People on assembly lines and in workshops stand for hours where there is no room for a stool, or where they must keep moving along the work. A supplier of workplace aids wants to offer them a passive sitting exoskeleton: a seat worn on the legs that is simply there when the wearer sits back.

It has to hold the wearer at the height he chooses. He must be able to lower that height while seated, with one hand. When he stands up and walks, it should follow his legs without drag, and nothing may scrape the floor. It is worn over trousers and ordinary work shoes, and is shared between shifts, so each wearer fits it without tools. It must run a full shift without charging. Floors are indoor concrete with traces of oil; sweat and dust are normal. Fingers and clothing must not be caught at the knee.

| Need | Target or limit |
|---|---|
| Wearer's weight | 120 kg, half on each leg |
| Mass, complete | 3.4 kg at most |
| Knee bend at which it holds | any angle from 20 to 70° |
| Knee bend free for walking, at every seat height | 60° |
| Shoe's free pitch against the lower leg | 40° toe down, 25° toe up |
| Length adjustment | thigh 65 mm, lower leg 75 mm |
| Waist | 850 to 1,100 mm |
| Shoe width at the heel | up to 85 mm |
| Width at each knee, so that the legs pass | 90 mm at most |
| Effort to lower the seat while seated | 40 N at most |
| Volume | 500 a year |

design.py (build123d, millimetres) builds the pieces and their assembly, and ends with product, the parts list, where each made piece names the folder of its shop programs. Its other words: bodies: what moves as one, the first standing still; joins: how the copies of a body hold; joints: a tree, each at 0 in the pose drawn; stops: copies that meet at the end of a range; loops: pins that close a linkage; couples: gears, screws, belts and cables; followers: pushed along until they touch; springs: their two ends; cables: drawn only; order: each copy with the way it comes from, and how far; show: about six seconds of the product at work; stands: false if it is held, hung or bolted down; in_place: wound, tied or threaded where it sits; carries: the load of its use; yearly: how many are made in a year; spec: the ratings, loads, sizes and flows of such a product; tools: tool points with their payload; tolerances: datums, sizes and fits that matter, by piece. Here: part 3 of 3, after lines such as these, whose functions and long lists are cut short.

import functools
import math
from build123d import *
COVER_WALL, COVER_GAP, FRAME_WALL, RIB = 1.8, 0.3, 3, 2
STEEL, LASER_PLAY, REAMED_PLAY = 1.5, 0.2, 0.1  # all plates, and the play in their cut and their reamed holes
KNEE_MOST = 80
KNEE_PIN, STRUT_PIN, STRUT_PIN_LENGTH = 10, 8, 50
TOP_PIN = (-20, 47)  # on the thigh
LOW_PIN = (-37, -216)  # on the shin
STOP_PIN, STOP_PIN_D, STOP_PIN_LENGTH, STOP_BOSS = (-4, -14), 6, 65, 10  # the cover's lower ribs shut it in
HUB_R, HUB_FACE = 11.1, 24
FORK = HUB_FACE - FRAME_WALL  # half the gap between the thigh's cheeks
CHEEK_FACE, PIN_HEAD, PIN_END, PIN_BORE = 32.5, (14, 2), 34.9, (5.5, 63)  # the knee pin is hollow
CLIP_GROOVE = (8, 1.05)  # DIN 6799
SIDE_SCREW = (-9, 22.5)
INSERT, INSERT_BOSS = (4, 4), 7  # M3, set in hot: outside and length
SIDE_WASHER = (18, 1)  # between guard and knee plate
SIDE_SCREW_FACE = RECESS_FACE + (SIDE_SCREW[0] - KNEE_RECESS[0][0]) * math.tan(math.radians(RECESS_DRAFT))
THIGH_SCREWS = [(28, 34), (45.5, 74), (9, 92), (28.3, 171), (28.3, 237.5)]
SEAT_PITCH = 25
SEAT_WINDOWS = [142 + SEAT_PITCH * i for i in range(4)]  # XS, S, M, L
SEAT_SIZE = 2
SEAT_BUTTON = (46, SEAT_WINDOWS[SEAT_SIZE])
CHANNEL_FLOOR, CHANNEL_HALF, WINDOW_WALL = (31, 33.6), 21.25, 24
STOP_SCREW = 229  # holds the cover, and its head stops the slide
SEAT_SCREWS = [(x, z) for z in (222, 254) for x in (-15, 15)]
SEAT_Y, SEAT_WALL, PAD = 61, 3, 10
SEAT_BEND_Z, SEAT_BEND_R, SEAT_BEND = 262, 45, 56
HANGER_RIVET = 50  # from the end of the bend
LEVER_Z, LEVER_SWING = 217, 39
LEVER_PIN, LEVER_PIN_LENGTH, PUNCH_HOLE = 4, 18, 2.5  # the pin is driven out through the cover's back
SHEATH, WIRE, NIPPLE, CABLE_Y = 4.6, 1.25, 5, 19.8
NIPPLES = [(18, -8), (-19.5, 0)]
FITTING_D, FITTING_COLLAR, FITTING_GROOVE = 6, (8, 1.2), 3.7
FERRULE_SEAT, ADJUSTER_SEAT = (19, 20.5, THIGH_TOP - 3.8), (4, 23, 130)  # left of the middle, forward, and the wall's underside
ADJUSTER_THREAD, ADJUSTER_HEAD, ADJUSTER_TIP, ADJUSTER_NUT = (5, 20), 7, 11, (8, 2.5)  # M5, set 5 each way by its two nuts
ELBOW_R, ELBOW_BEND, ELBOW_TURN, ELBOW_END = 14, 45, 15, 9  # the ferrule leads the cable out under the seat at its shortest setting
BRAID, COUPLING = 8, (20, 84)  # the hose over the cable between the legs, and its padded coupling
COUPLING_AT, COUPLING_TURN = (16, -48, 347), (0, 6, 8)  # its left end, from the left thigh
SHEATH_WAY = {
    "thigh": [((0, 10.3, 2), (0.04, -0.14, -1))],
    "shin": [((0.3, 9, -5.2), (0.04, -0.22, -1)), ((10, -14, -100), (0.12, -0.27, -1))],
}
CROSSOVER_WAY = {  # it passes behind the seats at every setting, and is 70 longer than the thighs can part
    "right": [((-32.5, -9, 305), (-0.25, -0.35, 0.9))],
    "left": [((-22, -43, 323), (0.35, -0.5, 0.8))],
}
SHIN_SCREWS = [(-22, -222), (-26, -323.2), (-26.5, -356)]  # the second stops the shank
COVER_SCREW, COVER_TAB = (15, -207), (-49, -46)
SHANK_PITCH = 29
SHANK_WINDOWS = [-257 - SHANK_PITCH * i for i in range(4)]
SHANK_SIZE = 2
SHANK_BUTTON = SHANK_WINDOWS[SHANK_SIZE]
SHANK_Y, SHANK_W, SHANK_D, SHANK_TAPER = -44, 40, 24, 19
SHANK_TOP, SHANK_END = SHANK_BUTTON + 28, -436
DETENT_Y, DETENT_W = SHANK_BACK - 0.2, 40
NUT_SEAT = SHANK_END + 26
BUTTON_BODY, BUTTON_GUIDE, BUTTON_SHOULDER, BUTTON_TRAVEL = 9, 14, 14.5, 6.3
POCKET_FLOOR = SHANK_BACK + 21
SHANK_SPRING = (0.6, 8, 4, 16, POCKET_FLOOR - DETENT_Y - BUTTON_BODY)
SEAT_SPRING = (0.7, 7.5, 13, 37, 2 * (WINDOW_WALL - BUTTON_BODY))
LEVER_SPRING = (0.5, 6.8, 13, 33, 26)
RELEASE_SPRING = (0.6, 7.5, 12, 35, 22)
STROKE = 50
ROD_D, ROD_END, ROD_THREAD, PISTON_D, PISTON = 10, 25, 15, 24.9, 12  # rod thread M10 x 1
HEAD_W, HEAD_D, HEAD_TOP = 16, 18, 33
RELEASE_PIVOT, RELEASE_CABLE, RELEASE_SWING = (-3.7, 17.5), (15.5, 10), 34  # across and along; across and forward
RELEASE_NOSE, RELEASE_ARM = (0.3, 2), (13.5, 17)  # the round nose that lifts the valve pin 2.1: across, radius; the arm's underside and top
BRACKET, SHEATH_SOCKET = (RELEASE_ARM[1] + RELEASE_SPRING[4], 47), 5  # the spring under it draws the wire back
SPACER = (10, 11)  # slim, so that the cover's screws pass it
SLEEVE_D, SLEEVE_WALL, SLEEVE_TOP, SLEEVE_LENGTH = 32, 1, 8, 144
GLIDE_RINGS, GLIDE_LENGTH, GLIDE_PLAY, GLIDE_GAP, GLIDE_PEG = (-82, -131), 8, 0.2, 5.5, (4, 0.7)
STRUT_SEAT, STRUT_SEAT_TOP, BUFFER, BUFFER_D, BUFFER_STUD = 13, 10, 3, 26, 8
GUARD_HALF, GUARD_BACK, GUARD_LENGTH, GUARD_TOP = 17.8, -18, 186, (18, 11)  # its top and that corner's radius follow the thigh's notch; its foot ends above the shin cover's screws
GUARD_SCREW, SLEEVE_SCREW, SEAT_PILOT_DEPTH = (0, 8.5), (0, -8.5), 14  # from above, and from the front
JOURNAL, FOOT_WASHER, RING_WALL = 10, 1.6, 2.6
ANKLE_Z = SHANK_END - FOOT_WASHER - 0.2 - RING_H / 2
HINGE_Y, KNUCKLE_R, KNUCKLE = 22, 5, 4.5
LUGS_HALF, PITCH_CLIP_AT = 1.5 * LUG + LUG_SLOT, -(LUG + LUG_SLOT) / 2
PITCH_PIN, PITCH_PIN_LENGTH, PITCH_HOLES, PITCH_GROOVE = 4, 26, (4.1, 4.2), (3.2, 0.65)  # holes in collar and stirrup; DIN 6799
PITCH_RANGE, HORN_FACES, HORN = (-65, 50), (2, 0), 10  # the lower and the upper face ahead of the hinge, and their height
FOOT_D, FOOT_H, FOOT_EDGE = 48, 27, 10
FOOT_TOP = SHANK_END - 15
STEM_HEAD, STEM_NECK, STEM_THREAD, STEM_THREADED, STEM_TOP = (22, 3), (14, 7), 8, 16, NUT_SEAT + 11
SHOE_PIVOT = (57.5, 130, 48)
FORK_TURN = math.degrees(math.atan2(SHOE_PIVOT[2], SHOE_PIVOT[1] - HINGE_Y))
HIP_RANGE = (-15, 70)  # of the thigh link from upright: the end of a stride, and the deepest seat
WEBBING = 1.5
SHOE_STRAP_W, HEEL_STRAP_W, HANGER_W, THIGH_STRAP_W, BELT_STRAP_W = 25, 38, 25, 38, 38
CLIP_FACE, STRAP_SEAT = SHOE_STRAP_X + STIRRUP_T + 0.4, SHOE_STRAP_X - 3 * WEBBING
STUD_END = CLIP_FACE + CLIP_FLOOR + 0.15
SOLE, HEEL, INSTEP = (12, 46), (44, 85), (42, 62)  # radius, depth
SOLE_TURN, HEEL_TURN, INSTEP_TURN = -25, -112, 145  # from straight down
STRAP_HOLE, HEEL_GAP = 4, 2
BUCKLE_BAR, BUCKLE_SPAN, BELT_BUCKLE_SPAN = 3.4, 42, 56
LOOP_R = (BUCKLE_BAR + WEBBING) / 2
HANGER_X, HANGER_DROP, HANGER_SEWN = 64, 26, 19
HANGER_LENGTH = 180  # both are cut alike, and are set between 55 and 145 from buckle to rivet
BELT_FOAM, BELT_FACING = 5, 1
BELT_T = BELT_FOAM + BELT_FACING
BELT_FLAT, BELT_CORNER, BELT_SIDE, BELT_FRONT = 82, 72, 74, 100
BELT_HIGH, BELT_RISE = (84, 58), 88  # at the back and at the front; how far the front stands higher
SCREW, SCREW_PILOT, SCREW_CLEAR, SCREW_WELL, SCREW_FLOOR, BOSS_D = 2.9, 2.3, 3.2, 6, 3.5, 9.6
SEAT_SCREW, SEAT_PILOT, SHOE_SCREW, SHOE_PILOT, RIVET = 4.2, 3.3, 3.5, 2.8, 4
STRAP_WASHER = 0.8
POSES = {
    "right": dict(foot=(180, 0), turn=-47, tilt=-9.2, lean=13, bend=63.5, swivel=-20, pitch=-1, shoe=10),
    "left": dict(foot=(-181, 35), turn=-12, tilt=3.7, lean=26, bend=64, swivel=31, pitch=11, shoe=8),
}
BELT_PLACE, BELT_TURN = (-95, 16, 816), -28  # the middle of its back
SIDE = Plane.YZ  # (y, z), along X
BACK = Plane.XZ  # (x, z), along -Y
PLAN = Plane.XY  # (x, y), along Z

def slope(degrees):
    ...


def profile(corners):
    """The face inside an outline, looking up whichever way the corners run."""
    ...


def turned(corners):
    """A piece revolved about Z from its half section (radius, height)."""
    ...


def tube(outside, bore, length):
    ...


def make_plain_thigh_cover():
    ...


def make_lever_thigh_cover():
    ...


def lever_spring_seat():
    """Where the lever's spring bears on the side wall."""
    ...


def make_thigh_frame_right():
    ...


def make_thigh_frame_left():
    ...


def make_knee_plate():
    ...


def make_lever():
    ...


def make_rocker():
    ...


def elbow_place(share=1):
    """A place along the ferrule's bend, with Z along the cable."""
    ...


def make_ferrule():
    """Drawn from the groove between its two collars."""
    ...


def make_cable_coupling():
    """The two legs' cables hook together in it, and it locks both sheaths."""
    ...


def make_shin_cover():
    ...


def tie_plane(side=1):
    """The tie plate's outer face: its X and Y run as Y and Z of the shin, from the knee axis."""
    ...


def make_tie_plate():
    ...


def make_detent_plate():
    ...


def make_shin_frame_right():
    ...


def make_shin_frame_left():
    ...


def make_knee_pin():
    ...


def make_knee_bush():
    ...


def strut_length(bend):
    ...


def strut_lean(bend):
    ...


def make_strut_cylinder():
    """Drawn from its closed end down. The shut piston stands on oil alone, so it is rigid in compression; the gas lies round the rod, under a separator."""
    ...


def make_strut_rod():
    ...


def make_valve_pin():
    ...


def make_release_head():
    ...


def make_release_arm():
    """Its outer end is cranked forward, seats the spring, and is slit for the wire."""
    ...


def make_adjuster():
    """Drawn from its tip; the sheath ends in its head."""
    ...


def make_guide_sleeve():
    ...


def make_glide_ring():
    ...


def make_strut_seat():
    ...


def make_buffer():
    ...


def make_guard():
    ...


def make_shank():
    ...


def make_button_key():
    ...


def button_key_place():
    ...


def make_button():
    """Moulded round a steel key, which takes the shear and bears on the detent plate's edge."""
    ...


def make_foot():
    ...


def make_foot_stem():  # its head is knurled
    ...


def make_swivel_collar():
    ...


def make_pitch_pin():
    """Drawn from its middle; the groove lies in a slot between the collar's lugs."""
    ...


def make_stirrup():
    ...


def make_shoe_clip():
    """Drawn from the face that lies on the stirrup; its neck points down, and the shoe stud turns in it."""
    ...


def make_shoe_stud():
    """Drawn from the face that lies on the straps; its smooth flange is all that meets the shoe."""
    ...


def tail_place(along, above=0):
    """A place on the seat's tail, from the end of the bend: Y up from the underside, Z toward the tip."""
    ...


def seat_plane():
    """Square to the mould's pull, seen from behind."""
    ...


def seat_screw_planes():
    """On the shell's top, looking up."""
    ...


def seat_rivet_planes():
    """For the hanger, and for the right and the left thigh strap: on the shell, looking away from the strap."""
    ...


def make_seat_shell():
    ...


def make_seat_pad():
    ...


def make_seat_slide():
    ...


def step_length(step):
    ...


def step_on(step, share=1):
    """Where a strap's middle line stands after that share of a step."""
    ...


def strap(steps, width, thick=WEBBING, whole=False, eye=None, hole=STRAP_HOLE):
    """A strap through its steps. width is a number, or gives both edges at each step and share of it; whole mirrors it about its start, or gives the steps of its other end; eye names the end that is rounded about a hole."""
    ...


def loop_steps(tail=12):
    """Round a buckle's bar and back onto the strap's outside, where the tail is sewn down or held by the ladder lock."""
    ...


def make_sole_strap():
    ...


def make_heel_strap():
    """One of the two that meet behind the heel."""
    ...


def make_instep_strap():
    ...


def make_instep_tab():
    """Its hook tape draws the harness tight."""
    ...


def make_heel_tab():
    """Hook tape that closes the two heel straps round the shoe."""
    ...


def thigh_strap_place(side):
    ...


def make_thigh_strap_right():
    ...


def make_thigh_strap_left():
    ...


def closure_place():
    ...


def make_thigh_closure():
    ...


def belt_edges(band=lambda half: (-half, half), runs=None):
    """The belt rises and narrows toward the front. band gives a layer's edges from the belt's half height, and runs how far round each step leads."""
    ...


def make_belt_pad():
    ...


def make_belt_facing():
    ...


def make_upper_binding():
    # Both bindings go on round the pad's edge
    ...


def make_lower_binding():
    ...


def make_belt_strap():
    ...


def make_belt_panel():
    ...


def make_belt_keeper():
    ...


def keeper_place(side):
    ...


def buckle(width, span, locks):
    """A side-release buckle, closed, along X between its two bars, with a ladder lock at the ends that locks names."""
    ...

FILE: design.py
def make_hanger_buckle():
    return buckle(HANGER_W, BUCKLE_SPAN, [1])


def make_belt_buckle():
    return buckle(BELT_STRAP_W, BELT_BUCKLE_SPAN, [1, -1])


def upper_hanger_steps():
    return [(HANGER_SEWN + HANGER_DROP,), *loop_steps()]


def make_upper_hanger():
    return strap(upper_hanger_steps(), HANGER_W)


@functools.cache
def hanger(side):
    """The place where a hanger leaves the belt, and the steps of its lower strap: from the buckle down, and round the seat's tip to the rivet."""
    back, under = Plane(belt_place() * Pos(0, 0, -(BELT_T + WEBBING) / 2)), Plane(places(side)["thigh"] * tail_place(HANGER_RIVET, -WEBBING / 2) * Rot(-90, 0, 0))
    top = back.from_local_coords((HANGER_X if side == "right" else -HANGER_X, belt_edges()(0, HANGER_X / BELT_FLAT)[1], 0))
    fold = under.z_dir.cross(back.z_dir).normalized()
    down, on = fold.cross(back.z_dir), fold.cross(under.z_dir)
    down, on = down * -math.copysign(1, down.Z), on * math.copysign(1, on.dot(back.z_dir))
    drop = (under.origin - top).dot(under.z_dir) / down.dot(under.z_dir)
    across = back.z_dir.cross(down)
    angle, radius = down.get_angle(on), 6
    ease, reach, aside = radius * slope(angle / 2), (under.origin - top - down * drop).dot(on), (under.origin - top).dot(across)
    lean = math.atan2(aside, drop + reach - 2 * ease + radius * math.radians(angle))
    start = Plane(top, x_dir=down * math.cos(lean) + across * math.sin(lean), z_dir=back.z_dir).location
    flat = (drop - ease) / math.cos(lean) - HANGER_DROP - BUCKLE_SPAN
    return start, [(flat,), (angle, radius, -math.degrees(lean)), ((reach - ease) / math.cos(lean),)]


def hanger_tail(side):
    """What the setting leaves of the strap beyond the buckle; a long end is doubled back."""
    spare = HANGER_LENGTH - sum(map(step_length, hanger(side)[1] + loop_steps(0)))
    if spare < 50:
        return loop_steps(spare)
    leg = (spare - math.pi * LOOP_R) / 2
    return [*loop_steps(leg + 2), (180, LOOP_R), (leg - 2,)]


def lower_hanger(side):
    """Drawn from the buckle's bar."""
    return strap(hanger(side)[1], HANGER_W, whole=hanger_tail(side), eye="end")


def make_right_hanger():
    return lower_hanger("right")


def make_left_hanger():
    return lower_hanger("left")


# Springs and standard parts


def spring(size):
    wire, outside, _, _, fitted = size
    return tube(outside, outside - 2 * wire, fitted)


def make_shank_spring():
    return spring(SHANK_SPRING)


def make_seat_spring():
    return spring(SEAT_SPRING)


def make_lever_spring():
    return spring(LEVER_SPRING)


def make_release_spring():
    return spring(RELEASE_SPRING)


def tapping_screw(d, length):
    r, head, high = d / 2, 0.95 * d, 0.83 * d
    with BuildPart() as screw:
        add(turned([(0, -length), (d / 10, -length), (r, 0.8 * d - length), (r, 0), (head, 0), (head, 0.58 * high), (0.62 * d, high), (0, high)]))
        with BuildSketch(PLAN.offset(high)):
            Rectangle(d, d / 5)
            Rectangle(d / 5, d)
        extrude(amount=-high / 2, mode=Mode.SUBTRACT)
    return screw.part


def make_side_screw():
    with BuildPart() as screw:
        add(turned([(0, -6), (1.15, -6), (1.5, -5.6), (1.5, 0), (2.85, 0), (2.85, 0.25), (2.4, 1.1, 1.5), (1.15, 1.65), (0, 1.65)]))
        with BuildSketch(PLAN.offset(1.65)):
            RegularPolygon(1, 6, major_radius=False)
        extrude(amount=-1.1, mode=Mode.SUBTRACT)
    return screw.part


def dowel(d, length):
    r, c = d / 2, d / 5
    end = r - c * slope(15)
    return turned([(0, 0), (end, 0), (r, c), (r, length - c), (end, length), (0, length)])


def nut(d, flats, high):
    with BuildPart() as piece:
        with BuildSketch():
            RegularPolygon(flats / 2, 6, major_radius=False)
        extrude(amount=high)
        add(turned([(d / 2, 0), (flats / 2 - 0.05, 0), (0.6 * flats, 0.8), (0.6 * flats, high - 0.8), (flats / 2 - 0.05, high), (d / 2, high)]), mode=Mode.INTERSECT)
    return piece.part


def make_frame_screw():
    return tapping_screw(SCREW, 16)


def make_cover_screw():
    return tapping_screw(SCREW, 13)


def make_shoe_screw():
    return tapping_screw(SHOE_SCREW, 9.5)


def make_seat_screw():
    return tapping_screw(SEAT_SCREW, 13)


def make_strut_pin():
    return dowel(STRUT_PIN, STRUT_PIN_LENGTH)


def make_stop_pin():
    return dowel(STOP_PIN_D, STOP_PIN_LENGTH)


def make_lever_pin():
    return dowel(LEVER_PIN, LEVER_PIN_LENGTH)


def make_rod_nut():
    return nut(ROD_D, 16, 5)


def make_adjuster_nut():
    return nut(ADJUSTER_THREAD[0], *ADJUSTER_NUT)


def make_foot_nut():
    """With a nylon ring, as the floor twists the foot."""
    with BuildPart() as piece:
        add(nut(STEM_THREAD, 13, 6.8))
        add(turned([(STEM_THREAD / 2, 6.8), (6.1, 6.8), (6.1, 8.3), (5.2, 9.2), (STEM_THREAD / 2, 9.2)]))
    return piece.part


def make_insert():
    return turned([(1.5, 0), (INSERT[0] / 2, 0), (INSERT[0] / 2, -INSERT[1]), (1.5, -INSERT[1])])


def make_side_washer():
    return tube(SIDE_WASHER[0], STRUT_PIN + 0.2, SIDE_WASHER[1])


def make_foot_washer():
    return tube(16, 8.4, FOOT_WASHER)


def make_strap_washer():
    return tube(9, 4.3, STRAP_WASHER)


def make_spacer():
    return tube(SPACER[0], STRUT_PIN + 0.2, SPACER[1])


def e_clip(groove, outside, thick):
    """Open toward +X."""
    throat, r = 0.4 * groove, outside / 2
    with BuildPart() as clip:
        with BuildSketch():
            Circle(r)
            Circle(groove / 2, mode=Mode.SUBTRACT)
            add(profile([(0, throat), (0, -throat), (r / 2, -throat), (r + 1, -0.7 * r), (r + 1, 0.7 * r), (r / 2, throat)]), mode=Mode.SUBTRACT)
        extrude(amount=thick)
    return clip.part


def make_pin_clip():
    return e_clip(CLIP_GROOVE[0], 16, 1)


def make_pitch_clip():
    return e_clip(PITCH_GROOVE[0], 7, 0.6)


def make_rivet():
    grip = SEAT_WALL + WEBBING + STRAP_WASHER
    return turned([(0, 2.4), (2.5, 2.2, 2.5), (3.5, 0), (RIVET / 2, 0), (RIVET / 2, -grip), (3.5, -grip), (2.5, -grip - 2.2, 2.5), (0, -grip - 2.4)])


# Places


def belt_place():
    """X to the wearer's right, Y down, Z forward."""
    return Pos(BELT_PLACE) * Rot(0, 0, BELT_TURN) * Rot(-90, 0, 0)


@functools.cache
def places(side):
    pose = POSES[side]
    attitude = Rot(0, 0, pose["turn"]) * Rot(0, pose["tilt"], 0) * Rot(-pose["lean"], 0, 0)
    rock = (FOOT_D / 2 - FOOT_EDGE) * math.sin(math.acos(Plane(attitude).z_dir.Z))
    shin = Pos(*pose["foot"], FOOT_EDGE + rock) * attitude * Pos(0, -SHANK_Y, FOOT_H - FOOT_EDGE - FOOT_TOP)
    rod = shin * Pos(0, *LOW_PIN) * Rot(strut_lean(pose["bend"]), 0, 0)
    collar = shin * Pos(0, SHANK_Y, ANKLE_Z) * Rot(0, 0, pose["swivel"])
    stirrup = collar * Pos(0, HINGE_Y, 0) * Rot(pose["pitch"], 0, 0) * Pos(0, -HINGE_Y, 0)
    thigh = shin * Rot(pose["bend"], 0, 0)
    return dict(shin=shin, thigh=thigh, rod=rod, sleeve=rod * Pos(0, 0, strut_length(pose["bend"])), collar=collar, stirrup=stirrup, shoe=stirrup * Pos(0, *SHOE_PIVOT[1:]) * Rot(pose["shoe"], 0, 0), lever=thigh * Pos(0, 0, LEVER_Z) * Rot(0, LEVER_SWING / 2, 0))


def across(y, z, x, side=1):
    """A place on a link whose Z points out to that side."""
    return Pos(side * x, y, z) * Rot(0, side * 90, 0)


def ahead(x, z, y, way=1):
    """A place on a link whose Z points forward, or back."""
    return Pos(x, y, z) * Rot(-way * 90, 0, 0)

def ferrule_place():
    return Pos(-FERRULE_SEAT[0], *FERRULE_SEAT[1:]) * Rot(0, 0, -ELBOW_TURN)


def adjuster_place(above):
    """So far above its cross wall's underside, with Z down along the cable."""
    x, y, z = ADJUSTER_SEAT
    return Pos(-x, y, z + above) * Rot(180, 0, 90)


def coupling_place():
    """It hangs on the cable between the legs; Z runs along it, toward the right leg."""
    return places("left")["thigh"] * Pos(COUPLING_AT) * Rot(*COUPLING_TURN) * Rot(0, 90, 0)


def hanger_buckle_place(side):
    return hanger(side)[0] * Pos(HANGER_DROP + BUCKLE_SPAN / 2, 0, -LOOP_R)


def lower_hanger_place(side):
    return hanger(side)[0] * Pos(HANGER_DROP + BUCKLE_SPAN, 0, 0)


def shoe_strap_place(turn, size):
    return Rot(turn, 0, 0) * Pos(0, 0, -size[1])


SIDES = (1, -1)
LEGS = RIGHT, LEFT = places("right"), places("left")
BUTTONS = [place for leg in LEGS for place in (*(leg["thigh"] * across(*SEAT_BUTTON, WINDOW_WALL, side) for side in SIDES), leg["shin"] * ahead(0, SHANK_BUTTON, DETENT_Y, -1))]

if __name__ == "__main__":
    belt, rivets = belt_place(), [place.location for place in seat_rivet_planes()]
    thighs, shins, rods, sleeves, stirrups, shoes = ([leg[link] for leg in LEGS] for link in ("thigh", "shin", "rod", "sleeve", "stirrup", "shoe"))
    belt_keeper, upper_hanger, hanger_buckle = make_belt_keeper(), make_upper_hanger(), make_hanger_buckle()
    seat_shell, seat_pad, seat_slide, seat_screw, rivet, strap_washer = make_seat_shell(), make_seat_pad(), make_seat_slide(), make_seat_screw(), make_rivet(), make_strap_washer()
    thigh_strap_right, thigh_strap_left, thigh_closure = make_thigh_strap_right(), make_thigh_strap_left(), make_thigh_closure()
    button, button_key, seat_spring, shank_spring = make_button(), make_button_key(), make_seat_spring(), make_shank_spring()
    thigh_frame_right, thigh_frame_left, knee_plate, knee_bush = make_thigh_frame_right(), make_thigh_frame_left(), make_knee_plate(), make_knee_bush()
    ferrule, release_spring, glide_ring, pitch_clip = make_ferrule(), make_release_spring(), make_glide_ring(), make_pitch_clip()
    frame_screw, cover_screw, side_screw, strut_pin = make_frame_screw(), make_cover_screw(), make_side_screw(), make_strut_pin()
    shin_frame_right, shin_frame_left, shin_cover, tie_plate, detent_plate = make_shin_frame_right(), make_shin_frame_left(), make_shin_cover(), make_tie_plate(), make_detent_plate()
    knee_pin, pin_clip, stop_pin, spacer = make_knee_pin(), make_pin_clip(), make_stop_pin(), make_spacer()
    strut_cylinder, strut_rod, valve_pin, rod_nut, release_head, release_arm = make_strut_cylinder(), make_strut_rod(), make_valve_pin(), make_rod_nut(), make_release_head(), make_release_arm()
    adjuster, adjuster_nut, insert, side_washer = make_adjuster(), make_adjuster_nut(), make_insert(), make_side_washer()
    guide_sleeve, strut_seat, buffer, guard = make_guide_sleeve(), make_strut_seat(), make_buffer(), make_guard()
    shank, foot_nut, foot_washer, foot_stem, foot = make_shank(), make_foot_nut(), make_foot_washer(), make_foot_stem(), make_foot()
    swivel_collar, stirrup, pitch_pin, shoe_clip, shoe_stud, shoe_screw = make_swivel_collar(), make_stirrup(), make_pitch_pin(), make_shoe_clip(), make_shoe_stud(), make_shoe_screw()
    sole_strap, heel_strap, heel_tab, instep_strap, instep_tab = make_sole_strap(), make_heel_strap(), make_heel_tab(), make_instep_strap(), make_instep_tab()
    assembly = Compound(children=[
        belt * Pos(0, 0, BELT_FACING / 2) * make_belt_pad(),  # Belt pad-1
        belt * Pos(0, 0, -BELT_FOAM / 2) * make_belt_facing(),  # Belt facing-1
        belt * Pos(0, 0, -BELT_FOAM / 2) * make_upper_binding(),  # Upper binding-1
        belt * Pos(0, 0, -BELT_FOAM / 2) * make_lower_binding(),  # Lower binding-1
        belt * Pos(0, 0, -(BELT_T + WEBBING) / 2) * make_belt_strap(),  # Belt strap-1
        belt * Pos(0, 0, -BELT_T / 2 - 1.5 * WEBBING) * make_belt_panel(),  # Belt panel-1
        belt * Pos(0, -BELT_RISE, BELT_CORNER + BELT_SIDE + BELT_FRONT + (BELT_T + WEBBING) / 2 + LOOP_R) * Rot(180, 0, 0) * make_belt_buckle(),  # Belt buckle-1
        *[keeper_place(side) * belt_keeper for side in SIDES],  # Belt keeper
        *[hanger(side)[0] * Pos(-HANGER_SEWN, 0, 0) * upper_hanger for side in POSES],  # Upper hanger
        *[hanger_buckle_place(side) * hanger_buckle for side in POSES],  # Hanger buckle
        lower_hanger_place("right") * make_right_hanger(),  # Right hanger-1
        lower_hanger_place("left") * make_left_hanger(),  # Left hanger-1
        *[thigh * seat_shell for thigh in thighs],  # Seat shell
        *[thigh * seat_pad for thigh in thighs],  # Seat pad
        *[thigh * seat_slide for thigh in thighs],  # Seat slide
        *[thigh * place.location * seat_screw for thigh in thighs for place in seat_screw_planes()],  # Seat screw
        *[thigh * place * rivet for thigh in thighs for place in rivets],  # Rivet
        *[thigh * place * Pos(0, 0, -SEAT_WALL - WEBBING - STRAP_WASHER) * strap_washer for thigh in thighs for place in rivets],  # Rivet washer
        *[thigh * thigh_strap_place(1) * thigh_strap_right for thigh in thighs],  # Thigh strap right
        *[thigh * thigh_strap_place(-1) * thigh_strap_left for thigh in thighs],  # Thigh strap left
        *[thigh * closure_place() * thigh_closure for thigh in thighs],  # Thigh closure
        *[place * button for place in BUTTONS],  # Button
        *[place * button_key_place() * button_key for place in BUTTONS],  # Button key
        *[thigh * across(*SEAT_BUTTON, BUTTON_BODY - WINDOW_WALL) * seat_spring for thigh in thighs],  # Seat spring
        *[thigh * thigh_frame_right for thigh in thighs],  # Thigh frame right
        *[thigh * thigh_frame_left for thigh in thighs],  # Thigh frame left
        RIGHT["thigh"] * make_lever_thigh_cover(),  # Lever thigh cover-1
        LEFT["thigh"] * make_plain_thigh_cover(),  # Plain thigh cover-1
        *[thigh * SIDE.offset(x).location * knee_plate for thigh in thighs for x in (FORK - STEEL, -FORK)],  # Knee plate
        *[thigh * across(0, 0, HUB_FACE, side) * knee_bush for thigh in thighs for side in SIDES],  # Knee bush
        *[thigh * across(*TOP_PIN, -STRUT_PIN_LENGTH / 2) * strut_pin for thigh in thighs],  # Top pin
        *[thigh * across(*place, SCREW_FLOOR) * frame_screw for thigh in thighs for place in THIGH_SCREWS],  # Thigh screw
        *[thigh * ahead(0, STOP_SCREW, CHANNEL_FLOOR[1] - 0.2) * cover_screw for thigh in thighs],  # Stop screw
        *[thigh * across(*SIDE_SCREW, SIDE_SCREW_FACE, side) * side_screw for thigh in thighs for side in SIDES],  # Side screw
        *[thigh * across(*SIDE_SCREW, SIDE_SCREW_FACE - COVER_WALL - 0.05, side) * insert for thigh in thighs for side in SIDES],  # Insert
        *[thigh * across(*TOP_PIN, FORK - STEEL - SIDE_WASHER[1] - 0.05, side) * side_washer for thigh in thighs for side in SIDES],  # Side washer
        *[thigh * ferrule_place() * ferrule for thigh in thighs],  # Ferrule
        *[thigh * adjuster_place(ADJUSTER_TIP) * adjuster for thigh in thighs],  # Adjuster
        *[thigh * adjuster_place(above) * adjuster_nut for thigh in thighs for above in (0, FITTING_GROOVE + ADJUSTER_NUT[1])],  # Adjuster nut
        coupling_place() * make_cable_coupling(),  # Cable coupling-1
        RIGHT["lever"] * make_lever(),  # Lever-1
        RIGHT["lever"] * make_rocker(),  # Rocker-1
        RIGHT["lever"] * ahead(0, 0, CHANNEL_FLOOR[1] - 1, -1) * make_lever_pin(),  # Lever pin-1
        RIGHT["thigh"] * Pos(lever_spring_seat()) * Rot(0, -90, 0) * make_lever_spring(),  # Lever spring-1
        *[shin * shin_frame_right for shin in shins],  # Shin frame right
        *[shin * shin_frame_left for shin in shins],  # Shin frame left
        *[shin * shin_cover for shin in shins],  # Shin cover
        *[shin * place.location * tie_plate for shin in shins for place in (tie_plane(1).offset(-STEEL), tie_plane(-1))],  # Tie plate
        *[shin * BACK.offset(-DETENT_Y).location * detent_plate for shin in shins],  # Detent plate
        *[shin * across(*place, SCREW_FLOOR) * frame_screw for shin in shins for place in SHIN_SCREWS],  # Shin screw
        *[shin * ahead(side * COVER_SCREW[0], COVER_SCREW[1], COVER_TAB[1]) * cover_screw for shin in shins for side in SIDES],  # Cover screw
        *[shin * across(0, 0, 0) * knee_pin for shin in shins],  # Knee pin
        *[shin * across(0, 0, CHEEK_FACE + 0.12) * Rot(0, 0, -90) * pin_clip for shin in shins],  # Pin clip
        *[shin * across(*STOP_PIN, -STOP_PIN_LENGTH / 2) * stop_pin for shin in shins],  # Stop pin
        *[shin * across(*LOW_PIN, -STRUT_PIN_LENGTH / 2) * strut_pin for shin in shins],  # Low pin
        *[shin * across(*LOW_PIN, HEAD_W / 2 + 0.15, side) * spacer for shin in shins for side in SIDES],  # Spacer
        *[sleeve * Pos(0, 0, -STRUT_SEAT - BUFFER) * strut_cylinder for sleeve in sleeves],  # Strut cylinder
        *[rod * strut_rod for rod in rods],  # Strut rod
        *[rod * valve_pin for rod in rods],  # Valve pin
        *[rod * Pos(0, 0, HEAD_TOP) * Rot(0, 0, 90) * rod_nut for rod in rods],  # Rod nut
        *[rod * release_head for rod in rods],  # Release head
        *[rod * release_arm for rod in rods],  # Release arm
        *[rod * Pos(*RELEASE_CABLE, RELEASE_ARM[1]) * release_spring for rod in rods],  # Release spring
        *[sleeve * guide_sleeve for sleeve in sleeves],  # Guide sleeve
        *[sleeve * Pos(0, 0, z) * glide_ring for sleeve in sleeves for z in GLIDE_RINGS],  # Glide ring
        *[sleeve * ahead(*SLEEVE_SCREW, SLEEVE_D / 2) * cover_screw for sleeve in sleeves],  # Sleeve screw
        *[sleeve * strut_seat for sleeve in sleeves],  # Strut seat
        *[sleeve * Pos(0, 0, -STRUT_SEAT - BUFFER) * buffer for sleeve in sleeves],  # Buffer
        *[sleeve * guard for sleeve in sleeves],  # Guard
        *[sleeve * Pos(*GUARD_SCREW, GUARD_TOP[0] + 0.27) * frame_screw for sleeve in sleeves],  # Guard screw
        *[shin * shank for shin in shins],  # Shank
        *[shin * ahead(0, SHANK_BUTTON, DETENT_Y + BUTTON_BODY) * shank_spring for shin in shins],  # Shank spring
        *[shin * Pos(0, SHANK_Y, NUT_SEAT) * Rot(0, 0, 90) * foot_nut for shin in shins],  # Foot nut
        *[shin * Pos(0, SHANK_Y, SHANK_END - FOOT_WASHER) * foot_washer for shin in shins],  # Foot washer
        *[shin * Pos(0, SHANK_Y, FOOT_TOP) * foot_stem for shin in shins],  # Foot stem
        *[shin * Pos(0, SHANK_Y, FOOT_TOP) * foot for shin in shins],  # Foot
        *[leg["collar"] * swivel_collar for leg in LEGS],  # Swivel collar
        *[place * stirrup for place in stirrups],  # Stirrup
        *[leg["collar"] * across(HINGE_Y, 0, 0) * pitch_pin for leg in LEGS],  # Pitch pin
        *[leg["collar"] * across(HINGE_Y, 0, PITCH_CLIP_AT - 0.3) * pitch_clip for leg in LEGS],  # Pitch clip
        *[place * across(*SHOE_PIVOT[1:], CLIP_FACE, side) * Rot(0, 0, side * FORK_TURN) * shoe_clip for place in stirrups for side in SIDES],  # Shoe clip
        *[shoe * across(0, 0, STRAP_SEAT, side) * shoe_stud for shoe in shoes for side in SIDES],  # Shoe stud
        *[shoe * across(0, 0, STUD_END, side) * strap_washer for shoe in shoes for side in SIDES],  # Shoe washer
        *[shoe * across(0, 0, STUD_END + STRAP_WASHER, side) * shoe_screw for shoe in shoes for side in SIDES],  # Shoe screw
        *[shoe * shoe_strap_place(SOLE_TURN, SOLE) * sole_strap for shoe in shoes],  # Sole strap
        *[shoe * shoe_strap_place(HEEL_TURN, HEEL) * Rot(0, 0, turn) * Pos(HEEL_GAP / 2, 0, 0) * heel_strap for shoe in shoes for turn in (0, 180)],  # Heel strap
        *[shoe * shoe_strap_place(HEEL_TURN, HEEL) * Pos(0, 0, -WEBBING) * heel_tab for shoe in shoes],  # Heel tab
        *[shoe * shoe_strap_place(INSTEP_TURN, INSTEP) * Pos(0, 0, WEBBING) * Rot(0, 0, turn) * instep_strap for shoe, turn in zip(shoes, (0, 180))],  # Instep strap
        *[shoe * shoe_strap_place(INSTEP_TURN, INSTEP) * Rot(0, 0, turn) * instep_tab for shoe, turn in zip(shoes, (180, 0))],  # Instep tab
    ])


def point(place, *at):
    return [round(v, 3) for v in (place * Pos(*at or (0, 0, 0))).position]


def way(place, *along):
    return [round(v, 5) for v in ((place * Pos(*along)).position - place.position).normalized()]


def made(folder, material, finish, **more):
    return {"folder": folder, "material": material, "finish": finish, **more}


def bought(name, material, finish, grams, **more):
    return {"bought": name, "material": material, "finish": finish, "grams": grams, **more}


def thread(male, d, pitch, start, end, at=(0, 0)):
    return [{"male": male, "d": d, "pitch": pitch, "from": [*at, start], "to": [*at, end]}]


GREY, DARK, ORANGE, BLACK = "#66686c plastic", "#3b3c40 plastic", "#f47b1c plastic", "#1b1b1d plastic"
CLOTH, WEB, RED = "#19191b fabric", "#3a3a3e fabric", "#642220 fabric"
GAS_SPRING = "self-locking gas spring 10/28, rigid in compression (gas on the rod side), with an oil brake valve, stroke 50, 150 N, holds 7500 N pushed"
RELEASE = "light-action cable release head for lockable gas springs, lever 5 to 1, M10 x 1, eye 8"
PIECES = {
    "Belt pad": made("belt_pad", "foam", CLOTH),
    "Belt facing": made("belt_facing", "fabric", CLOTH),
    "Upper binding": made("upper_binding", "fabric", CLOTH),
    "Lower binding": made("lower_binding", "fabric", CLOTH),
    "Belt strap": made("belt_strap", "fabric", WEB),
    "Belt panel": made("belt_panel", "fabric", CLOTH),
    "Belt keeper": made("belt_keeper", "fabric", WEB),
    "Upper hanger": made("upper_hanger", "fabric", CLOTH),
    "Right hanger": made("right_hanger", "fabric", CLOTH),
    "Left hanger": made("left_hanger", "fabric", CLOTH),
    "Thigh strap right": made("thigh_strap_right", "fabric", RED),
    "Thigh strap left": made("thigh_strap_left", "fabric", RED),
    "Thigh closure": made("thigh_closure", "fabric", CLOTH),
    "Sole strap": made("sole_strap", "fabric", WEB),
    "Heel strap": made("heel_strap", "fabric", WEB),
    "Heel tab": made("heel_tab", "fabric", CLOTH),
    "Instep strap": made("instep_strap", "fabric", WEB),
    "Instep tab": made("instep_tab", "fabric", WEB),
    "Seat shell": made("seat_shell", "PA6-GF30", BLACK),
    "Seat pad": made("seat_pad", "foam", CLOTH),
    "Seat slide": made("seat_slide", "PA6-GF30", DARK),
    "Button": made("button", "PA6-GF30", ORANGE),
    "Button key": made("button_key", "steel C45", "zinc steel"),  # the detent plate's edge bears on it with 50 MPa
    "Thigh frame right": made("thigh_frame_right", "PA6-GF30", DARK, set=True),
    "Thigh frame left": made("thigh_frame_left", "PA6-GF30", DARK, set=True),
    "Lever thigh cover": made("lever_thigh_cover", "PA6", GREY),
    "Plain thigh cover": made("plain_thigh_cover", "PA6", GREY),
    "Knee plate": made("knee_plate", "structural steel S355", "zinc steel"),
    "Knee bush": made("knee_bush", "phosphor bronze", "bronze"),  # the knee plate bears on it with 55 MPa
    "Lever": made("lever", "PA6-GF30", ORANGE),
    "Rocker": made("rocker", "acetal (POM)", BLACK),
    "Shin frame right": made("shin_frame_right", "PA6-GF30", DARK),
    "Shin frame left": made("shin_frame_left", "PA6-GF30", DARK),
    "Shin cover": made("shin_cover", "PA6", GREY),
    "Tie plate": made("tie_plate", "structural steel S355", "zinc steel"),
    "Detent plate": made("detent_plate", "alloy steel 42CrMo4", "blackened steel"),  # 40 HRC, yield 1100 MPa; the shank pries it with 360 at the longest setting, and twice that on sitting down
    "Knee pin": made("knee_pin", "alloy steel 42CrMo4", "blackened steel"),
    "Guide sleeve": made("guide_sleeve", "aluminium 6061-T6", "aluminium"),
    "Glide ring": made("glide_ring", "acetal (POM)", BLACK),
    "Strut seat": made("strut_seat", "acetal (POM)", BLACK),
    "Buffer": made("buffer", "rubber NBR", "black rubber"),
    "Guard": made("guard", "PA6", ORANGE),
    "Shank": made("shank", "PA6-GF30", GREY),
    "Foot stem": made("foot_stem", "free-cutting steel 11SMnPb30", "zinc steel", threads=thread(True, STEM_THREAD, 1.25, STEM_TOP - FOOT_TOP, STEM_TOP - FOOT_TOP - STEM_THREADED)),
    "Foot": made("foot", "rubber NBR", "black rubber"),
    "Swivel collar": made("swivel_collar", "acetal (POM)", ORANGE),
    "Stirrup": made("stirrup", "PA6", ORANGE),
    "Pitch pin": made("pitch_pin", "stainless steel 303", "steel"),
    "Shoe clip": made("shoe_clip", "acetal (POM)", BLACK),
    "Shoe stud": made("shoe_stud", "acetal (POM)", BLACK),
    "Seat spring": made("seat_spring", "spring steel", "steel"),
    "Shank spring": made("shank_spring", "spring steel", "steel"),
    "Lever spring": made("lever_spring", "spring steel", "steel"),
    "Release spring": made("release_spring", "spring steel", "steel"),
    "Strut cylinder": bought(GAS_SPRING, "steel", "black paint", 190),
    "Strut rod": bought(GAS_SPRING, "steel", "chrome", 75, threads=thread(True, ROD_D, 1, ROD_END, ROD_END + ROD_THREAD)),
    "Valve pin": bought(GAS_SPRING, "steel", "steel", 2),
    "Release head": bought(RELEASE, "zinc", "zinc", 42, threads=thread(False, ROD_D, 1, ROD_END - 1, HEAD_TOP)),
    "Release arm": bought(RELEASE, "steel", "zinc steel", 5),
    "Adjuster": bought("M5 cable adjuster for a 4.6 mm sheath", "brass C360", "steel", 3.7, threads=thread(True, ADJUSTER_THREAD[0], 0.8, 0, ADJUSTER_THREAD[1])),
    "Side screw": {"bought": "ISO7380 M3x6", "finish": "zinc steel"},  # with a locking patch
    "Shoe screw": {"bought": "TAPPING 3.5x9.5", "finish": "blackened steel"},
    "Side washer": bought("polymer thrust washer 8 x 18 x 1", "acetal (POM)", DARK, 0.3),
    "Lever pin": bought(f"grooved pin ISO 8742 {LEVER_PIN} x {LEVER_PIN_LENGTH}", "steel", "steel", 1.7),
    "Stop pin": bought(f"hardened dowel DIN 6325 {STOP_PIN_D} x {STOP_PIN_LENGTH}", "bearing steel 100Cr6", "steel", 14.3),
    "Spacer": bought("nylon spacer 8.2 x 10 x 11", "PA6", BLACK, 0.3),
    "Ferrule": bought(f"crimped {ELBOW_BEND} degree elbow ferrule for a 4.6 mm cable sheath, grooved", "steel", "blackened steel", 3.5),
    "Cable coupling": bought("Bowden cable quick coupling for 4.6 mm sheaths, in a padded sleeve", "acetal (POM)", CLOTH, 16),
    "Belt buckle": bought("side-release buckle 38 mm with two ladder locks", "acetal (POM)", BLACK, 23),
    "Hanger buckle": bought("side-release buckle 25 mm with a ladder lock", "acetal (POM)", BLACK, 11),
    **{name: bought(f"hardened dowel ISO 8734 {STRUT_PIN} x {STRUT_PIN_LENGTH}", "bearing steel 100Cr6", "steel", 19.5) for name in ("Top pin", "Low pin")},
    **{name: {"bought": standard} for standard, names in {
        "TAPPING 2.9x16": ["Thigh screw", "Shin screw", "Guard screw"], "TAPPING 2.9x13": ["Stop screw", "Cover screw", "Sleeve screw"], "TAPPING 4.2x13": ["Seat screw"],
        "INSERT M3x4": ["Insert"], "ISO4035 M5": ["Adjuster nut"], "DIN6799 8": ["Pin clip"], "DIN6799 3.2": ["Pitch clip"],
        "ISO4035 M10x1": ["Rod nut"], "ISO7040 M8": ["Foot nut"], "ISO7089 M8": ["Foot washer"], "ISO7089 M4": ["Rivet washer", "Shoe washer"], "RIVET 4x5.3": ["Rivet"],
    }.items() for name in names},
}
PER_LEG = {"Seat screw": len(SEAT_SCREWS), "Thigh screw": len(THIGH_SCREWS), "Shin screw": len(SHIN_SCREWS), "Button": 3, "Button key": 3, "Rivet": 3, "Rivet washer": 3}
PER_LEG |= dict.fromkeys(["Knee plate", "Knee bush", "Side screw", "Insert", "Side washer", "Adjuster nut", "Glide ring", "Heel strap", "Tie plate", "Cover screw", "Spacer", "Shoe clip", "Shoe stud", "Shoe washer", "Shoe screw"], 2)

def leg_product(side):
    """The bodies, joints, joins and order of assembly of one leg."""
    k, pose, leg, right = list(POSES).index(side), POSES[side], places(side), side == "right"
    thigh, shin, rod, sleeve, stirrup, shoe = (leg[link] for link in ("thigh", "shin", "rod", "sleeve", "stirrup", "shoe"))
    one = lambda name, i=0: f"{name}-{k * PER_LEG.get(name, 1) + i + 1}"
    every = lambda *names: [one(name, i) for name in names for i in range(PER_LEG.get(name, 1))]
    my = lambda name: name if name == "belt" else f"{side} {name}"
    cover, hung = ("Lever thigh cover-1", "Right hanger-1") if right else ("Plain thigh cover-1", "Left hanger-1")
    first, second = ("outer button", "inner button")[::1 if right else -1]
    buttons = {name: (i, BUTTONS[3 * k + i]) for i, name in enumerate((first, second, "shank button"))}
    bodies = {
        "shank": every("Shank", "Shank spring", "Foot nut", "Foot washer", "Foot stem", "Foot"),
        "seat": every("Seat shell", "Seat pad", "Seat slide", "Seat screw", "Rivet", "Rivet washer", "Thigh strap right", "Thigh strap left", "Thigh closure", "Seat spring"),
        "thigh": [cover, *every("Thigh frame right", "Thigh frame left", "Knee plate", "Knee bush", "Top pin", "Thigh screw", "Stop screw", "Side screw", "Insert", "Side washer", "Ferrule", "Adjuster", "Adjuster nut"), "Lever spring-1" if right else "Cable coupling-1"],
        "shin": every("Shin frame right", "Shin frame left", "Shin cover", "Tie plate", "Detent plate", "Shin screw", "Cover screw", "Knee pin", "Pin clip", "Stop pin", "Low pin", "Spacer"),
        "rod": every("Strut rod", "Rod nut", "Release head", "Release spring"),
        "cylinder": every("Strut cylinder"),
        "sleeve": every("Guide sleeve", "Glide ring", "Strut seat", "Buffer", "Guard", "Guard screw", "Sleeve screw"),
        "release arm": every("Release arm"),
        "valve pin": every("Valve pin"),
        "collar": every("Swivel collar", "Pitch pin", "Pitch clip"),
        "stirrup": every("Stirrup", "Shoe clip"),
        "shoe": every("Shoe stud", "Shoe washer", "Shoe screw", "Sole strap", "Heel strap", "Heel tab", "Instep strap", "Instep tab"),
        **{name: [one("Button", i), one("Button key", i)] for name, (i, _) in buttons.items()},
    }

    def joint(name, kind, on, moves, place, along, ends=(), **more):
        if right and name in ("hip", "seat slide", "knee", "telescope"):
            on, moves, along = moves, on, [-v for v in along]
        limits = {"range": [round(v, 2) for v in ends]} if ends else {}
        return {"name": my(name), "type": kind, "on": my(on), "moves": my(moves), "at": point(place), "axis": way(place, *along), **limits, **more}

    bend, shut = pose["bend"], strut_length(KNEE_MOST) - strut_length(pose["bend"])
    leans = [strut_lean(b) - strut_lean(bend) for b in range(KNEE_MOST + 1)]
    steps = hanger(side)[1]
    fold = lower_hanger_place(side) * step_on(steps[0]) * step_on(steps[1], 0.5)
    pressed = lambda *names: {my(name): BUTTON_TRAVEL for name in names}
    # The wearer's thigh and shoe are the load that moves the hip and the ankle
    joints = [
        joint("hip", "hinge", "belt", "seat", Location(fold.position, thigh.orientation), (1, 0, 0), [end + pose["lean"] - bend for end in HIP_RANGE], flexes=hung, holds_by="load"),
        joint("seat slide", "slide", "seat", "thigh", thigh * Pos(0, *SEAT_BUTTON), (0, 0, -1), (-SEAT_PITCH * SEAT_SIZE, SEAT_PITCH * (len(SEAT_WINDOWS) - 1 - SEAT_SIZE)),
              after=pressed(first, second), holds_by=[one("Button"), one("Thigh frame right")]),
        # The knee swings freely from straight to where the strut is locked, which may be anywhere from 17 to 80 degrees
        joint("knee", "hinge", "thigh", "shin", shin, (-1, 0, 0), (-bend, KNEE_MOST - bend), after={my("stroke"): round(shut, 2)}, holds_by=[one("Strut cylinder"), one("Strut rod")]),
        joint("strut pivot", "hinge", "shin", "rod", rod, (1, 0, 0), (min(leans) - 0.1, max(leans) + 0.1)),
        joint("stroke", "slide", "rod", "cylinder", rod, (0, 0, 1), (shut, shut + STROKE), after={my("freewheel"): 0}, holds_by=[one("Strut cylinder"), one("Strut rod")]),
        joint("freewheel", "slide", "cylinder", "sleeve", sleeve, (0, 0, 1), (0, strut_length(0) - strut_length(KNEE_MOST)), after={my("stroke"): round(shut, 2)}),
        joint("release", "hinge", "rod", "release arm", rod * Pos(RELEASE_PIVOT[0], 0, RELEASE_PIVOT[1]), (0, -1, 0), (0, RELEASE_SWING)),
        joint("valve", "slide", "rod", "valve pin", rod * Pos(0, 0, ROD_END), (0, 0, 1), (0, 3.5)),
        joint("telescope", "slide", "shin", "shank", shin * Pos(0, SHANK_Y, SHANK_BUTTON), (0, 0, -1), (-SHANK_PITCH * SHANK_SIZE, SHANK_PITCH * (len(SHANK_WINDOWS) - 1 - SHANK_SIZE)),
              after=pressed("shank button"), holds_by=[one("Button", 2), one("Detent plate")]),
        joint("swivel", "hinge", "shank", "collar", leg["collar"], (0, 0, 1), holds_by="load"),
        joint("pitch", "hinge", "collar", "stirrup", stirrup * Pos(0, HINGE_Y, 0), (1, 0, 0), [end - pose["pitch"] for end in PITCH_RANGE], after={my("shoe pivot"): 150}, holds_by="load"),  # with the empty harness turned clear of the shin
        joint("shoe pivot", "hinge", "stirrup", "shoe", shoe, (1, 0, 0), holds_by="load"),
        *[joint(name, "slide", "shank" if i == 2 else "seat", name, place, (0, 0, -1), (0, BUTTON_TRAVEL)) for name, (i, place) in buttons.items()],
    ]
    stops = [("knee", 0, "Thigh frame right", 0, "Stop pin", 0), ("seat slide", 0, "Seat slide", 0, "Thigh frame right", 0), ("seat slide", 1, "Seat slide", 0, "Stop screw", 0),
             ("pitch", 0, "Stirrup", 0, "Swivel collar", 0), ("pitch", 1, "Stirrup", 0, "Swivel collar", 0), ("telescope", 0, "Shank", 0, "Shin frame right", 0), ("telescope", 1, "Shank", 0, "Shin frame right", 0),
             ("stroke", 0, "Strut rod", 0, "Strut cylinder", 0), ("stroke", 1, "Strut rod", 0, "Strut cylinder", 0), ("freewheel", 0, "Buffer", 0, "Strut cylinder", 0),
             (first, 0, "Button", 0, "Thigh frame right", 0), (first, 1, "Button", 0, "Seat slide", 0),
             (second, 0, "Button", 1, "Thigh frame left", 0), (second, 1, "Button", 1, "Seat slide", 0),
             ("shank button", 0, "Button", 2, "Detent plate", 0), ("shank button", 1, "Button key", 2, "Shank", 0)]
    ranges = {j["name"]: j.get("range") for j in joints}
    joins = [
        *[[one("Button", i), one("Button key", i), "overmould"] for i in range(3)],
        *[[one(piece, i), one(frame), "press"] for piece in ("Knee bush", "Insert") for i, frame in enumerate(("Thigh frame right", "Thigh frame left"))],  # the inserts are melted in
        *[[one(frame), one("Knee plate", i), "stake"] for i, frame in enumerate(("Thigh frame right", "Thigh frame left"))],
        *[[name, one("Guide sleeve"), "snap"] for name in every("Glide ring")], *[[name, one("Stirrup"), "snap"] for name in every("Shoe clip")],
        [one("Buffer"), one("Strut seat"), "press"], [one("Foot"), one("Foot stem"), "overmould"],
        [one("Seat pad"), one("Seat shell"), "glue"],  # by hook tape, so that it comes off the screws under it
        *[[name, one("Thigh closure"), "sew"] for name in every("Thigh strap right", "Thigh strap left")],  # the second by hook tape, which opens
        *[[name, one("Heel tab"), "sew"] for name in every("Heel strap")],  # the second by hook tape, which opens
        # The straps of the harness are tacked together where they cross at the studs
        *[[name, one(strap), "sew"] for name, half in zip(every("Heel strap"), ("Instep strap", "Instep tab")[::1 if right else -1]) for strap in ("Sole strap", half)],
        [one("Upper hanger"), "Belt facing-1", "sew"], [one("Upper hanger"), one("Hanger buckle"), "sew"],  # the lower strap is only threaded through the ladder lock
        [one("Belt keeper"), "Belt strap-1", "sew"],
    ]
    back = lambda name, deep: [my(name), point(buttons[name][1], 0, 0, -deep)]
    springs = [
        {"copy": one("Seat spring"), "from": back(second, BUTTON_BODY), "to": back(first, BUTTON_BODY)},
        {"copy": one("Shank spring"), "from": back("shank button", BUTTON_BODY), "to": [my("shank"), point(shin, 0, POCKET_FLOOR, SHANK_BUTTON)]},
        {"copy": one("Release spring"), "from": [my("release arm"), point(rod, *RELEASE_CABLE, RELEASE_ARM[1])], "to": [my("rod"), point(rod, *RELEASE_CABLE, BRACKET[0])]},
    ]

    # The wire runs from the rocker to the release arm; its sheath from the adjuster in the thigh, round the front of the knee pin, to the release head
    via = lambda body, place, at, along: [my(body), point(place, *at), way(place, *along)]
    down, up, adjuster = (0, 0, -1), (0, 0, 1), thigh * adjuster_place(ADJUSTER_TIP)
    sheath = [*[via("thigh", adjuster, (0, 0, ADJUSTER_THREAD[1] + deep), up) for deep in (2, ADJUSTER_HEAD)], *[via("thigh", thigh, *at) for at in SHEATH_WAY["thigh"]],
              *[via("shin", shin, *at) for at in SHEATH_WAY["shin"]], *[via("rod", rod, (*RELEASE_CABLE, BRACKET[1] - deep), down) for deep in (0, SHEATH_SOCKET)]]
    wire = [via("thigh", adjuster, (0, 0, 0), up), *sheath, via("release arm", rod, (*RELEASE_CABLE, RELEASE_ARM[0]), down)]
    # Out of the thigh through the ferrule, and from its mouth on to the coupling
    ferrule = thigh * ferrule_place()
    elbow = [via("thigh", ferrule, (0, 0, -FITTING_COLLAR[1]), up), *[via("thigh", ferrule * elbow_place(share), (0, 0, 0), up) for share in (0, 0.5, 1)]]
    coupled = coupling_place() * (Pos(0, 0, COUPLING[1]) * Rot(180, 0, 0) if right else Pos())
    hose = [via("thigh", ferrule * elbow_place(), (0, 0, ELBOW_END), up), *[via("thigh", thigh, *at) for at in CROSSOVER_WAY[side]], ["left thigh", point(coupled), way(coupled, *up)]]
    lead = [*elbow, *hose, ["left thigh", point(coupled, 0, 0, COUPLING[1] / 4), way(coupled, *up)]]

    def put(copies, place=None, along=None, travel=40, **more):
        step = {"put": [copies] if isinstance(copies, str) else copies, **more}
        return step | {"from": way(place, *along), "travel": travel} if along else step

    group = lambda name, *steps: {"group": my(name), "steps": list(steps)}
    sub = lambda name: "@" + my(name)
    both = lambda name, place, out=1, **more: [put(one(name, i), place, (out * s, 0, 0), **more) for i, s in enumerate(SIDES)]
    rivets = [thigh * place.location for place in seat_rivet_planes()]
    riveted = lambda i: [put(one("Rivet washer", i), rivets[i], (0, 0, -1), 15), put(one("Rivet", i), rivets[i], (0, 0, 1), 15)]
    order = [
        *[group(name, put(one("Button key", i)), put(one("Button", i), place, (0, 0, 1), 20)) for name, (i, place) in buttons.items()],
        group("slide", put(one("Seat slide")), put(one("Seat spring"), thigh, (1, 0, 0), 60), put(sub(first), thigh, (1, 0, 0)), put(sub(second), thigh, (-1, 0, 0))),
        group("adjuster", put(one("Adjuster")), *[put(name, thigh, up, 20) for name in every("Adjuster nut")]),
        group("head", put(every("Release head", "Release arm")), put(one("Release spring"), rod, (0, 1, 0), 20)),
        group("strut seat", put(one("Strut seat")), put(one("Buffer"), sleeve, down)),
        group("sleeve", put(one("Guide sleeve")), *[put(name, sleeve, down, 70) for name in every("Glide ring")], put(sub("strut seat"), sleeve, up), put(one("Sleeve screw"), sleeve, (0, 1, 0), 20),
              put(one("Guard"), sleeve, (0, -1, 0), 60), put(one("Guard screw"), sleeve, (0, 0, 1), 20)),
        group("strut", put(every("Strut cylinder", "Strut rod", "Valve pin")), put(one("Rod nut"), rod, (0, 0, -1)), put(sub("head"), rod, (0, 0, -1)), put(sub("sleeve"), rod, (0, 0, 1), 220)),
        group("foot", put(one("Foot stem")), put(one("Foot"), shin, (0, 0, -1))),
        group("hanger", put(one("Hanger buckle")), put([one("Upper hanger"), hung], in_place="threaded")),
        group("stirrup", put(one("Stirrup")), put(one("Swivel collar"), stirrup, (0, -1, 0)), put(one("Pitch pin"), stirrup, (1, 0, 0)), put(one("Pitch clip"), leg["collar"], up, 20)),
        group("shank", put(one("Shank")), put(one("Foot nut"), shin, (0, 1, 0)), put(one("Shank spring"), shin, (0, -1, 0)), put(sub("shank button"), shin, (0, -1, 0))),
        group("detent", put(sub("shank")), put(one("Detent plate"), shin, (0, -1, 0))),
        group("seat", put(one("Seat shell")), put(one("Thigh strap right"), rivets[1], (1, 0, -1)), *riveted(1), put(one("Thigh strap left"), rivets[2], (1, 0, -1)), *riveted(2)),
        group(
            "harness",
            put(one("Heel tab")), put(every("Heel strap"), shoe * Rot(HEEL_TURN, 0, 0), (0, 0, 1)), put(one("Sole strap"), shoe * Rot(SOLE_TURN, 0, 0), (0, 0, -1), 90),
            *[put(one(name), shoe * Rot(INSTEP_TURN, 0, 0), (0, 0, -1), 100) for name in ("Instep strap", "Instep tab")],
            *both("Shoe stud", shoe, -1, travel=20), *both("Shoe clip", shoe, travel=20), *both("Shoe washer", shoe, travel=20), *both("Shoe screw", shoe, travel=20),
        ),
        # Thigh: each half has its knee plate staked in; everything is laid into the left half, the leg's own cable too, and the right half closes it
        group("closing half", put(one("Thigh frame right")), put(one("Knee plate"), thigh, (-1, 0, 0))),
        group(
            "thigh",
            put(one("Thigh frame left")), put(one("Knee plate", 1), thigh, (1, 0, 0)), put(one("Top pin"), thigh, (1, 0, 0), 60), put(one("Side washer", 1), thigh, (1, 0, 0), 60), put(sub("strut"), thigh, (1, 0, 0), 60),
            put(one("Ferrule"), thigh, (1, 0, 0), 60), put(sub("adjuster"), thigh, (1, 0, 0)), put(sub("slide"), thigh, (1, 0, 0), 60), *[put("Rocker-1", thigh, (1, 0, 0)), put("Lever spring-1", thigh, (1, 0, 0))] * right,
            put(one("Side washer"), thigh, (1, 0, 0)), put(sub("closing half"), thigh, (1, 0, 0), 60), put(every("Thigh screw"), thigh, (1, 0, 0), 50),
            *both("Insert", thigh), put(cover, thigh, (0, -1, 0), 120), *both("Knee bush", thigh), put(one("Stop screw"), thigh, (0, 1, 0), 50), *both("Side screw", thigh),
            *[put("Lever-1", leg["lever"], (1, 0, 0), 50), put("Lever pin-1", thigh, (0, 1, 0), 60)] * right,
        ),
        group(
            "leg",
            # Shin: the three pins stand in the left half, and all else is lowered onto them
            put(one("Shin frame left")), put(one("Knee pin"), shin, (-1, 0, 0), 80), put(one("Tie plate", 1), shin, (1, 0, 0), 80), put([one("Stop pin"), one("Low pin")], shin, (1, 0, 0), 70), put(one("Spacer", 1), shin, (1, 0, 0), 60),
            put(sub("detent"), shin, (1, 0, 0), 60), put(sub("thigh"), shin, (1, 0, 0), 80), put(one("Spacer"), shin, (1, 0, 0)), put(one("Tie plate"), shin, (1, 0, 0)), put(one("Shin frame right"), shin, (1, 0, 0), 60),
            put(every("Shin screw"), shin, (1, 0, 0), 50), put(one("Pin clip"), shin, (0, 1, 0), 30), put(one("Shin cover"), shin, (0, -1, 0), 100), put(every("Cover screw"), shin, (0, 1, 0), 50),
            # Ankle and shoe harness
            put(one("Foot washer"), shin, (0, 0, -1)), put(sub("stirrup"), shin, (0, 0, -1)), put(sub("foot"), shin, (0, 0, -1), 70), put(sub("harness"), stirrup * Rot(FORK_TURN, 0, 0), (0, 0, -1), 130),
            # Seat
            put(sub("seat"), thigh, (0, 1, 0), 80), put(every("Seat screw"), thigh, (0, 1, 0)), put(sub("hanger"), rivets[0], (0, 0, -1), 15), *riveted(0),
            put(one("Seat pad"), thigh * seat_plane().location, (0, 0, -1), 60), put(one("Thigh closure"), thigh * closure_place(), (0, 0, -1), 60),
        ),
    ]
    return {
        "bodies": {my(name): copies for name, copies in bodies.items()}, "joints": joints, "joins": joins, "springs": springs, "order": order, "sheath": sheath, "wire": wire, "lead": lead, "hose": hose,
        "stops": [{"joint": my(name), "at": ranges[my(name)][end], "between": [one(a, i), one(b, j)]} for name, end, a, i, b, j in stops],
        "loops": [{"between": [my("sleeve"), my("thigh")], "at": point(sleeve), "axis": way(sleeve, 1, 0, 0)}],
        "couples": [{"follows": my("release"), "drive": "lever", "ratio": round(RELEASE_SWING / LEVER_SWING, 3), "cable": True}],
        "followers": [{"joint": my("valve"), "between": [one("Valve pin"), one("Release arm")], "toward": -1}],
    }


def backward(line):
    return [[body, at, [-v for v in along]] for body, at, along in reversed(line)]


def show():
    pair = lambda **moves: {f"{side} {name.replace('_', ' ')}": v for name, values in moves.items() for side, v in zip(POSES, values)}
    press = lambda deep: {f"left {name} button": deep for name in ("outer", "inner", "shank")}
    sink = (8, 12)
    seated, flat = pair(knee=sink, hip=(6, 10)), pair(swivel=(0, 0), pitch=(0, 0), shoe_pivot=(0, 0))
    strokes = [round(strut_length(pose["bend"] + more) - strut_length(pose["bend"]), 2) for pose, more in zip(POSES.values(), sink)]
    state = pair(knee=(0, 0), hip=(0, 0), stroke=(0, 0))
    for move, seconds in (
        ({"lever": LEVER_SWING}, 0.4), (seated | pair(stroke=strokes), 0.9), ({"lever": 0}, 0.3),
        (pair(knee=(-42, -50), hip=(-44, -32)), 1.4), (pair(knee=(-42, -5), hip=(-42, -5), swivel=(20, -30), pitch=(10, -45), shoe_pivot=(-15, 10)), 0.8),
        (press(BUTTON_TRAVEL), 0.2), ({"left seat slide": -SEAT_PITCH, "left telescope": -SHANK_PITCH}, 0.5), ({"left seat slide": 0, "left telescope": 0}, 0.5), (press(0), 0.2), (seated | flat, 1.4),
    ):
        state = state | move
        yield state, seconds


PAIR = [leg_product(side) for side in POSES]
both_legs = lambda key: [item for leg in PAIR for item in leg[key]]
BELT, LEVER, SPRING_SEAT = belt_place(), RIGHT["lever"], lever_spring_seat()
# Within the thighs the wires run bare, from the rocker or the ferrule to the adjuster
CROSSOVER = PAIR[0]["lead"], backward(PAIR[1]["lead"])
WIRE_ENDS = [["lever", point(LEVER, x, CABLE_Y, z), way(RIGHT["thigh"], -lean, 0, up)] for (x, z), up, lean in zip(NIPPLES, (-1, 1), (0.3, 0.03))]
SEATS = {f"Seat pad-{i + 1}": point(leg["thigh"], 0, SEAT_Y + SEAT_WALL + PAD, SEAT_BEND_Z) for i, leg in enumerate(LEGS)}
SITTER = 120  # kg, half on each leg

product = {
    "name": "Chairless Chair, a passive sitting exoskeleton",
    "yearly": 500,
    "pieces": PIECES,
    "bodies": {
        **PAIR[0]["bodies"], **PAIR[1]["bodies"], "lever": ["Lever-1", "Rocker-1", "Lever pin-1"],
        "belt": [f"{name}-1" for name in ("Belt pad", "Belt facing", "Upper binding", "Lower binding", "Belt strap", "Belt panel", "Belt buckle", "Right hanger", "Left hanger")] + [f"{name}-{i}" for name in ("Belt keeper", "Upper hanger", "Hanger buckle") for i in (1, 2)],
    },
    "joins": [
        ["Belt facing-1", "Belt pad-1", "glue"], ["Belt strap-1", "Belt facing-1", "sew"], ["Belt panel-1", "Belt strap-1", "sew"], ["Lever pin-1", "Rocker-1", "press"], *both_legs("joins"),
        ["Upper binding-1", "Belt pad-1", "sew"], ["Lower binding-1", "Belt pad-1", "sew"],
    ],
    "joints": [*both_legs("joints"), {"name": "lever", "type": "hinge", "on": "right thigh", "moves": "lever", "at": point(LEVER), "axis": way(LEVER, 0, -1, 0), "range": [0, LEVER_SWING]}],
    "stops": [*both_legs("stops"), *[{"joint": "lever", "at": at, "between": ["Lever-1", "Thigh frame right-1"]} for at in (0, LEVER_SWING)]],
    "loops": both_legs("loops"),
    "couples": both_legs("couples"),
    "followers": both_legs("followers"),
    "springs": [*both_legs("springs"), {"copy": "Lever spring-1", "from": ["right thigh", point(RIGHT["thigh"], *SPRING_SEAT)], "to": ["lever", point(RIGHT["thigh"], *(SPRING_SEAT - (LEVER_SPRING[4], 0, 0)))]}],
    # There is no supply rail, driver or sensor: the only lines are the two Bowden cables that open the struts' valves
    "cables": [
        *[{"d": SHEATH, "finish": "black rubber", "through": through} for through in (*(leg["sheath"] for leg in PAIR), *CROSSOVER)],
        *[{"d": BRAID, "finish": "black rubber", "through": leg["hose"]} for leg in PAIR],
        {"d": WIRE, "finish": "steel", "through": [WIRE_ENDS[0], *PAIR[0]["wire"]]},
        {"d": WIRE, "finish": "steel", "through": [WIRE_ENDS[1], *CROSSOVER[0], *CROSSOVER[1], *PAIR[1]["wire"]]},
    ],
    "order": [
        *both_legs("order"),
        {"group": "belt", "steps": [{"put": ["Belt buckle-1"]}, {"put": ["Belt strap-1"], "in_place": "threaded"}, {"put": ["Belt facing-1"], "in_place": "wound"}, {"put": ["Belt pad-1"], "in_place": "wound"},
                                    {"put": ["Upper binding-1", "Lower binding-1"], "in_place": "wound"},
                                    *[{"put": [f"Belt keeper-{i + 1}"], "from": way(BELT, side, 0, 0), "travel": 20} for i, side in enumerate(SIDES)]]},
        {"put": ["@belt"]}, {"put": ["@right leg"], "from": [0, 0, -1], "travel": 100}, {"put": ["@left leg"], "from": [0, 0, -1], "travel": 100},
        {"put": ["Belt panel-1"], "from": way(BELT, 0, 0, -1), "travel": 60}, {"put": ["Cable coupling-1"], "from": way(LEFT["thigh"], 0, -1, 0), "travel": 40},
    ],
    # The split glide rings take their size from the sleeve, so its tube is drawn to its bore
    "tolerances": {"Guide sleeve": {"features": [{"at": [SLEEVE_D / 2 - SLEEVE_WALL, 0, GLIDE_RINGS[0]], "size": "H13"}]}},
    "show": [{"move": state, "seconds": seconds} for state, seconds in show()],
    "tools": [{"on": pad, "at": at, "payload_kg": SITTER / 2} for pad, at in SEATS.items()],
    "carries": [{"on": [pad], "newtons": round(SITTER / 2 * 9.81)} for pad in SEATS],
    "stands": False,  # it is worn: it hangs from the belt, and the wearer keeps it upright
    "spec": {
        "grams": 3400,
        "work": [{"drive": "lever", "by": "finger", "out": f"{side} valve", "travel": 2, "newtons": 95} for side in POSES],  # with the wearer's whole weight on the seats
    },
}
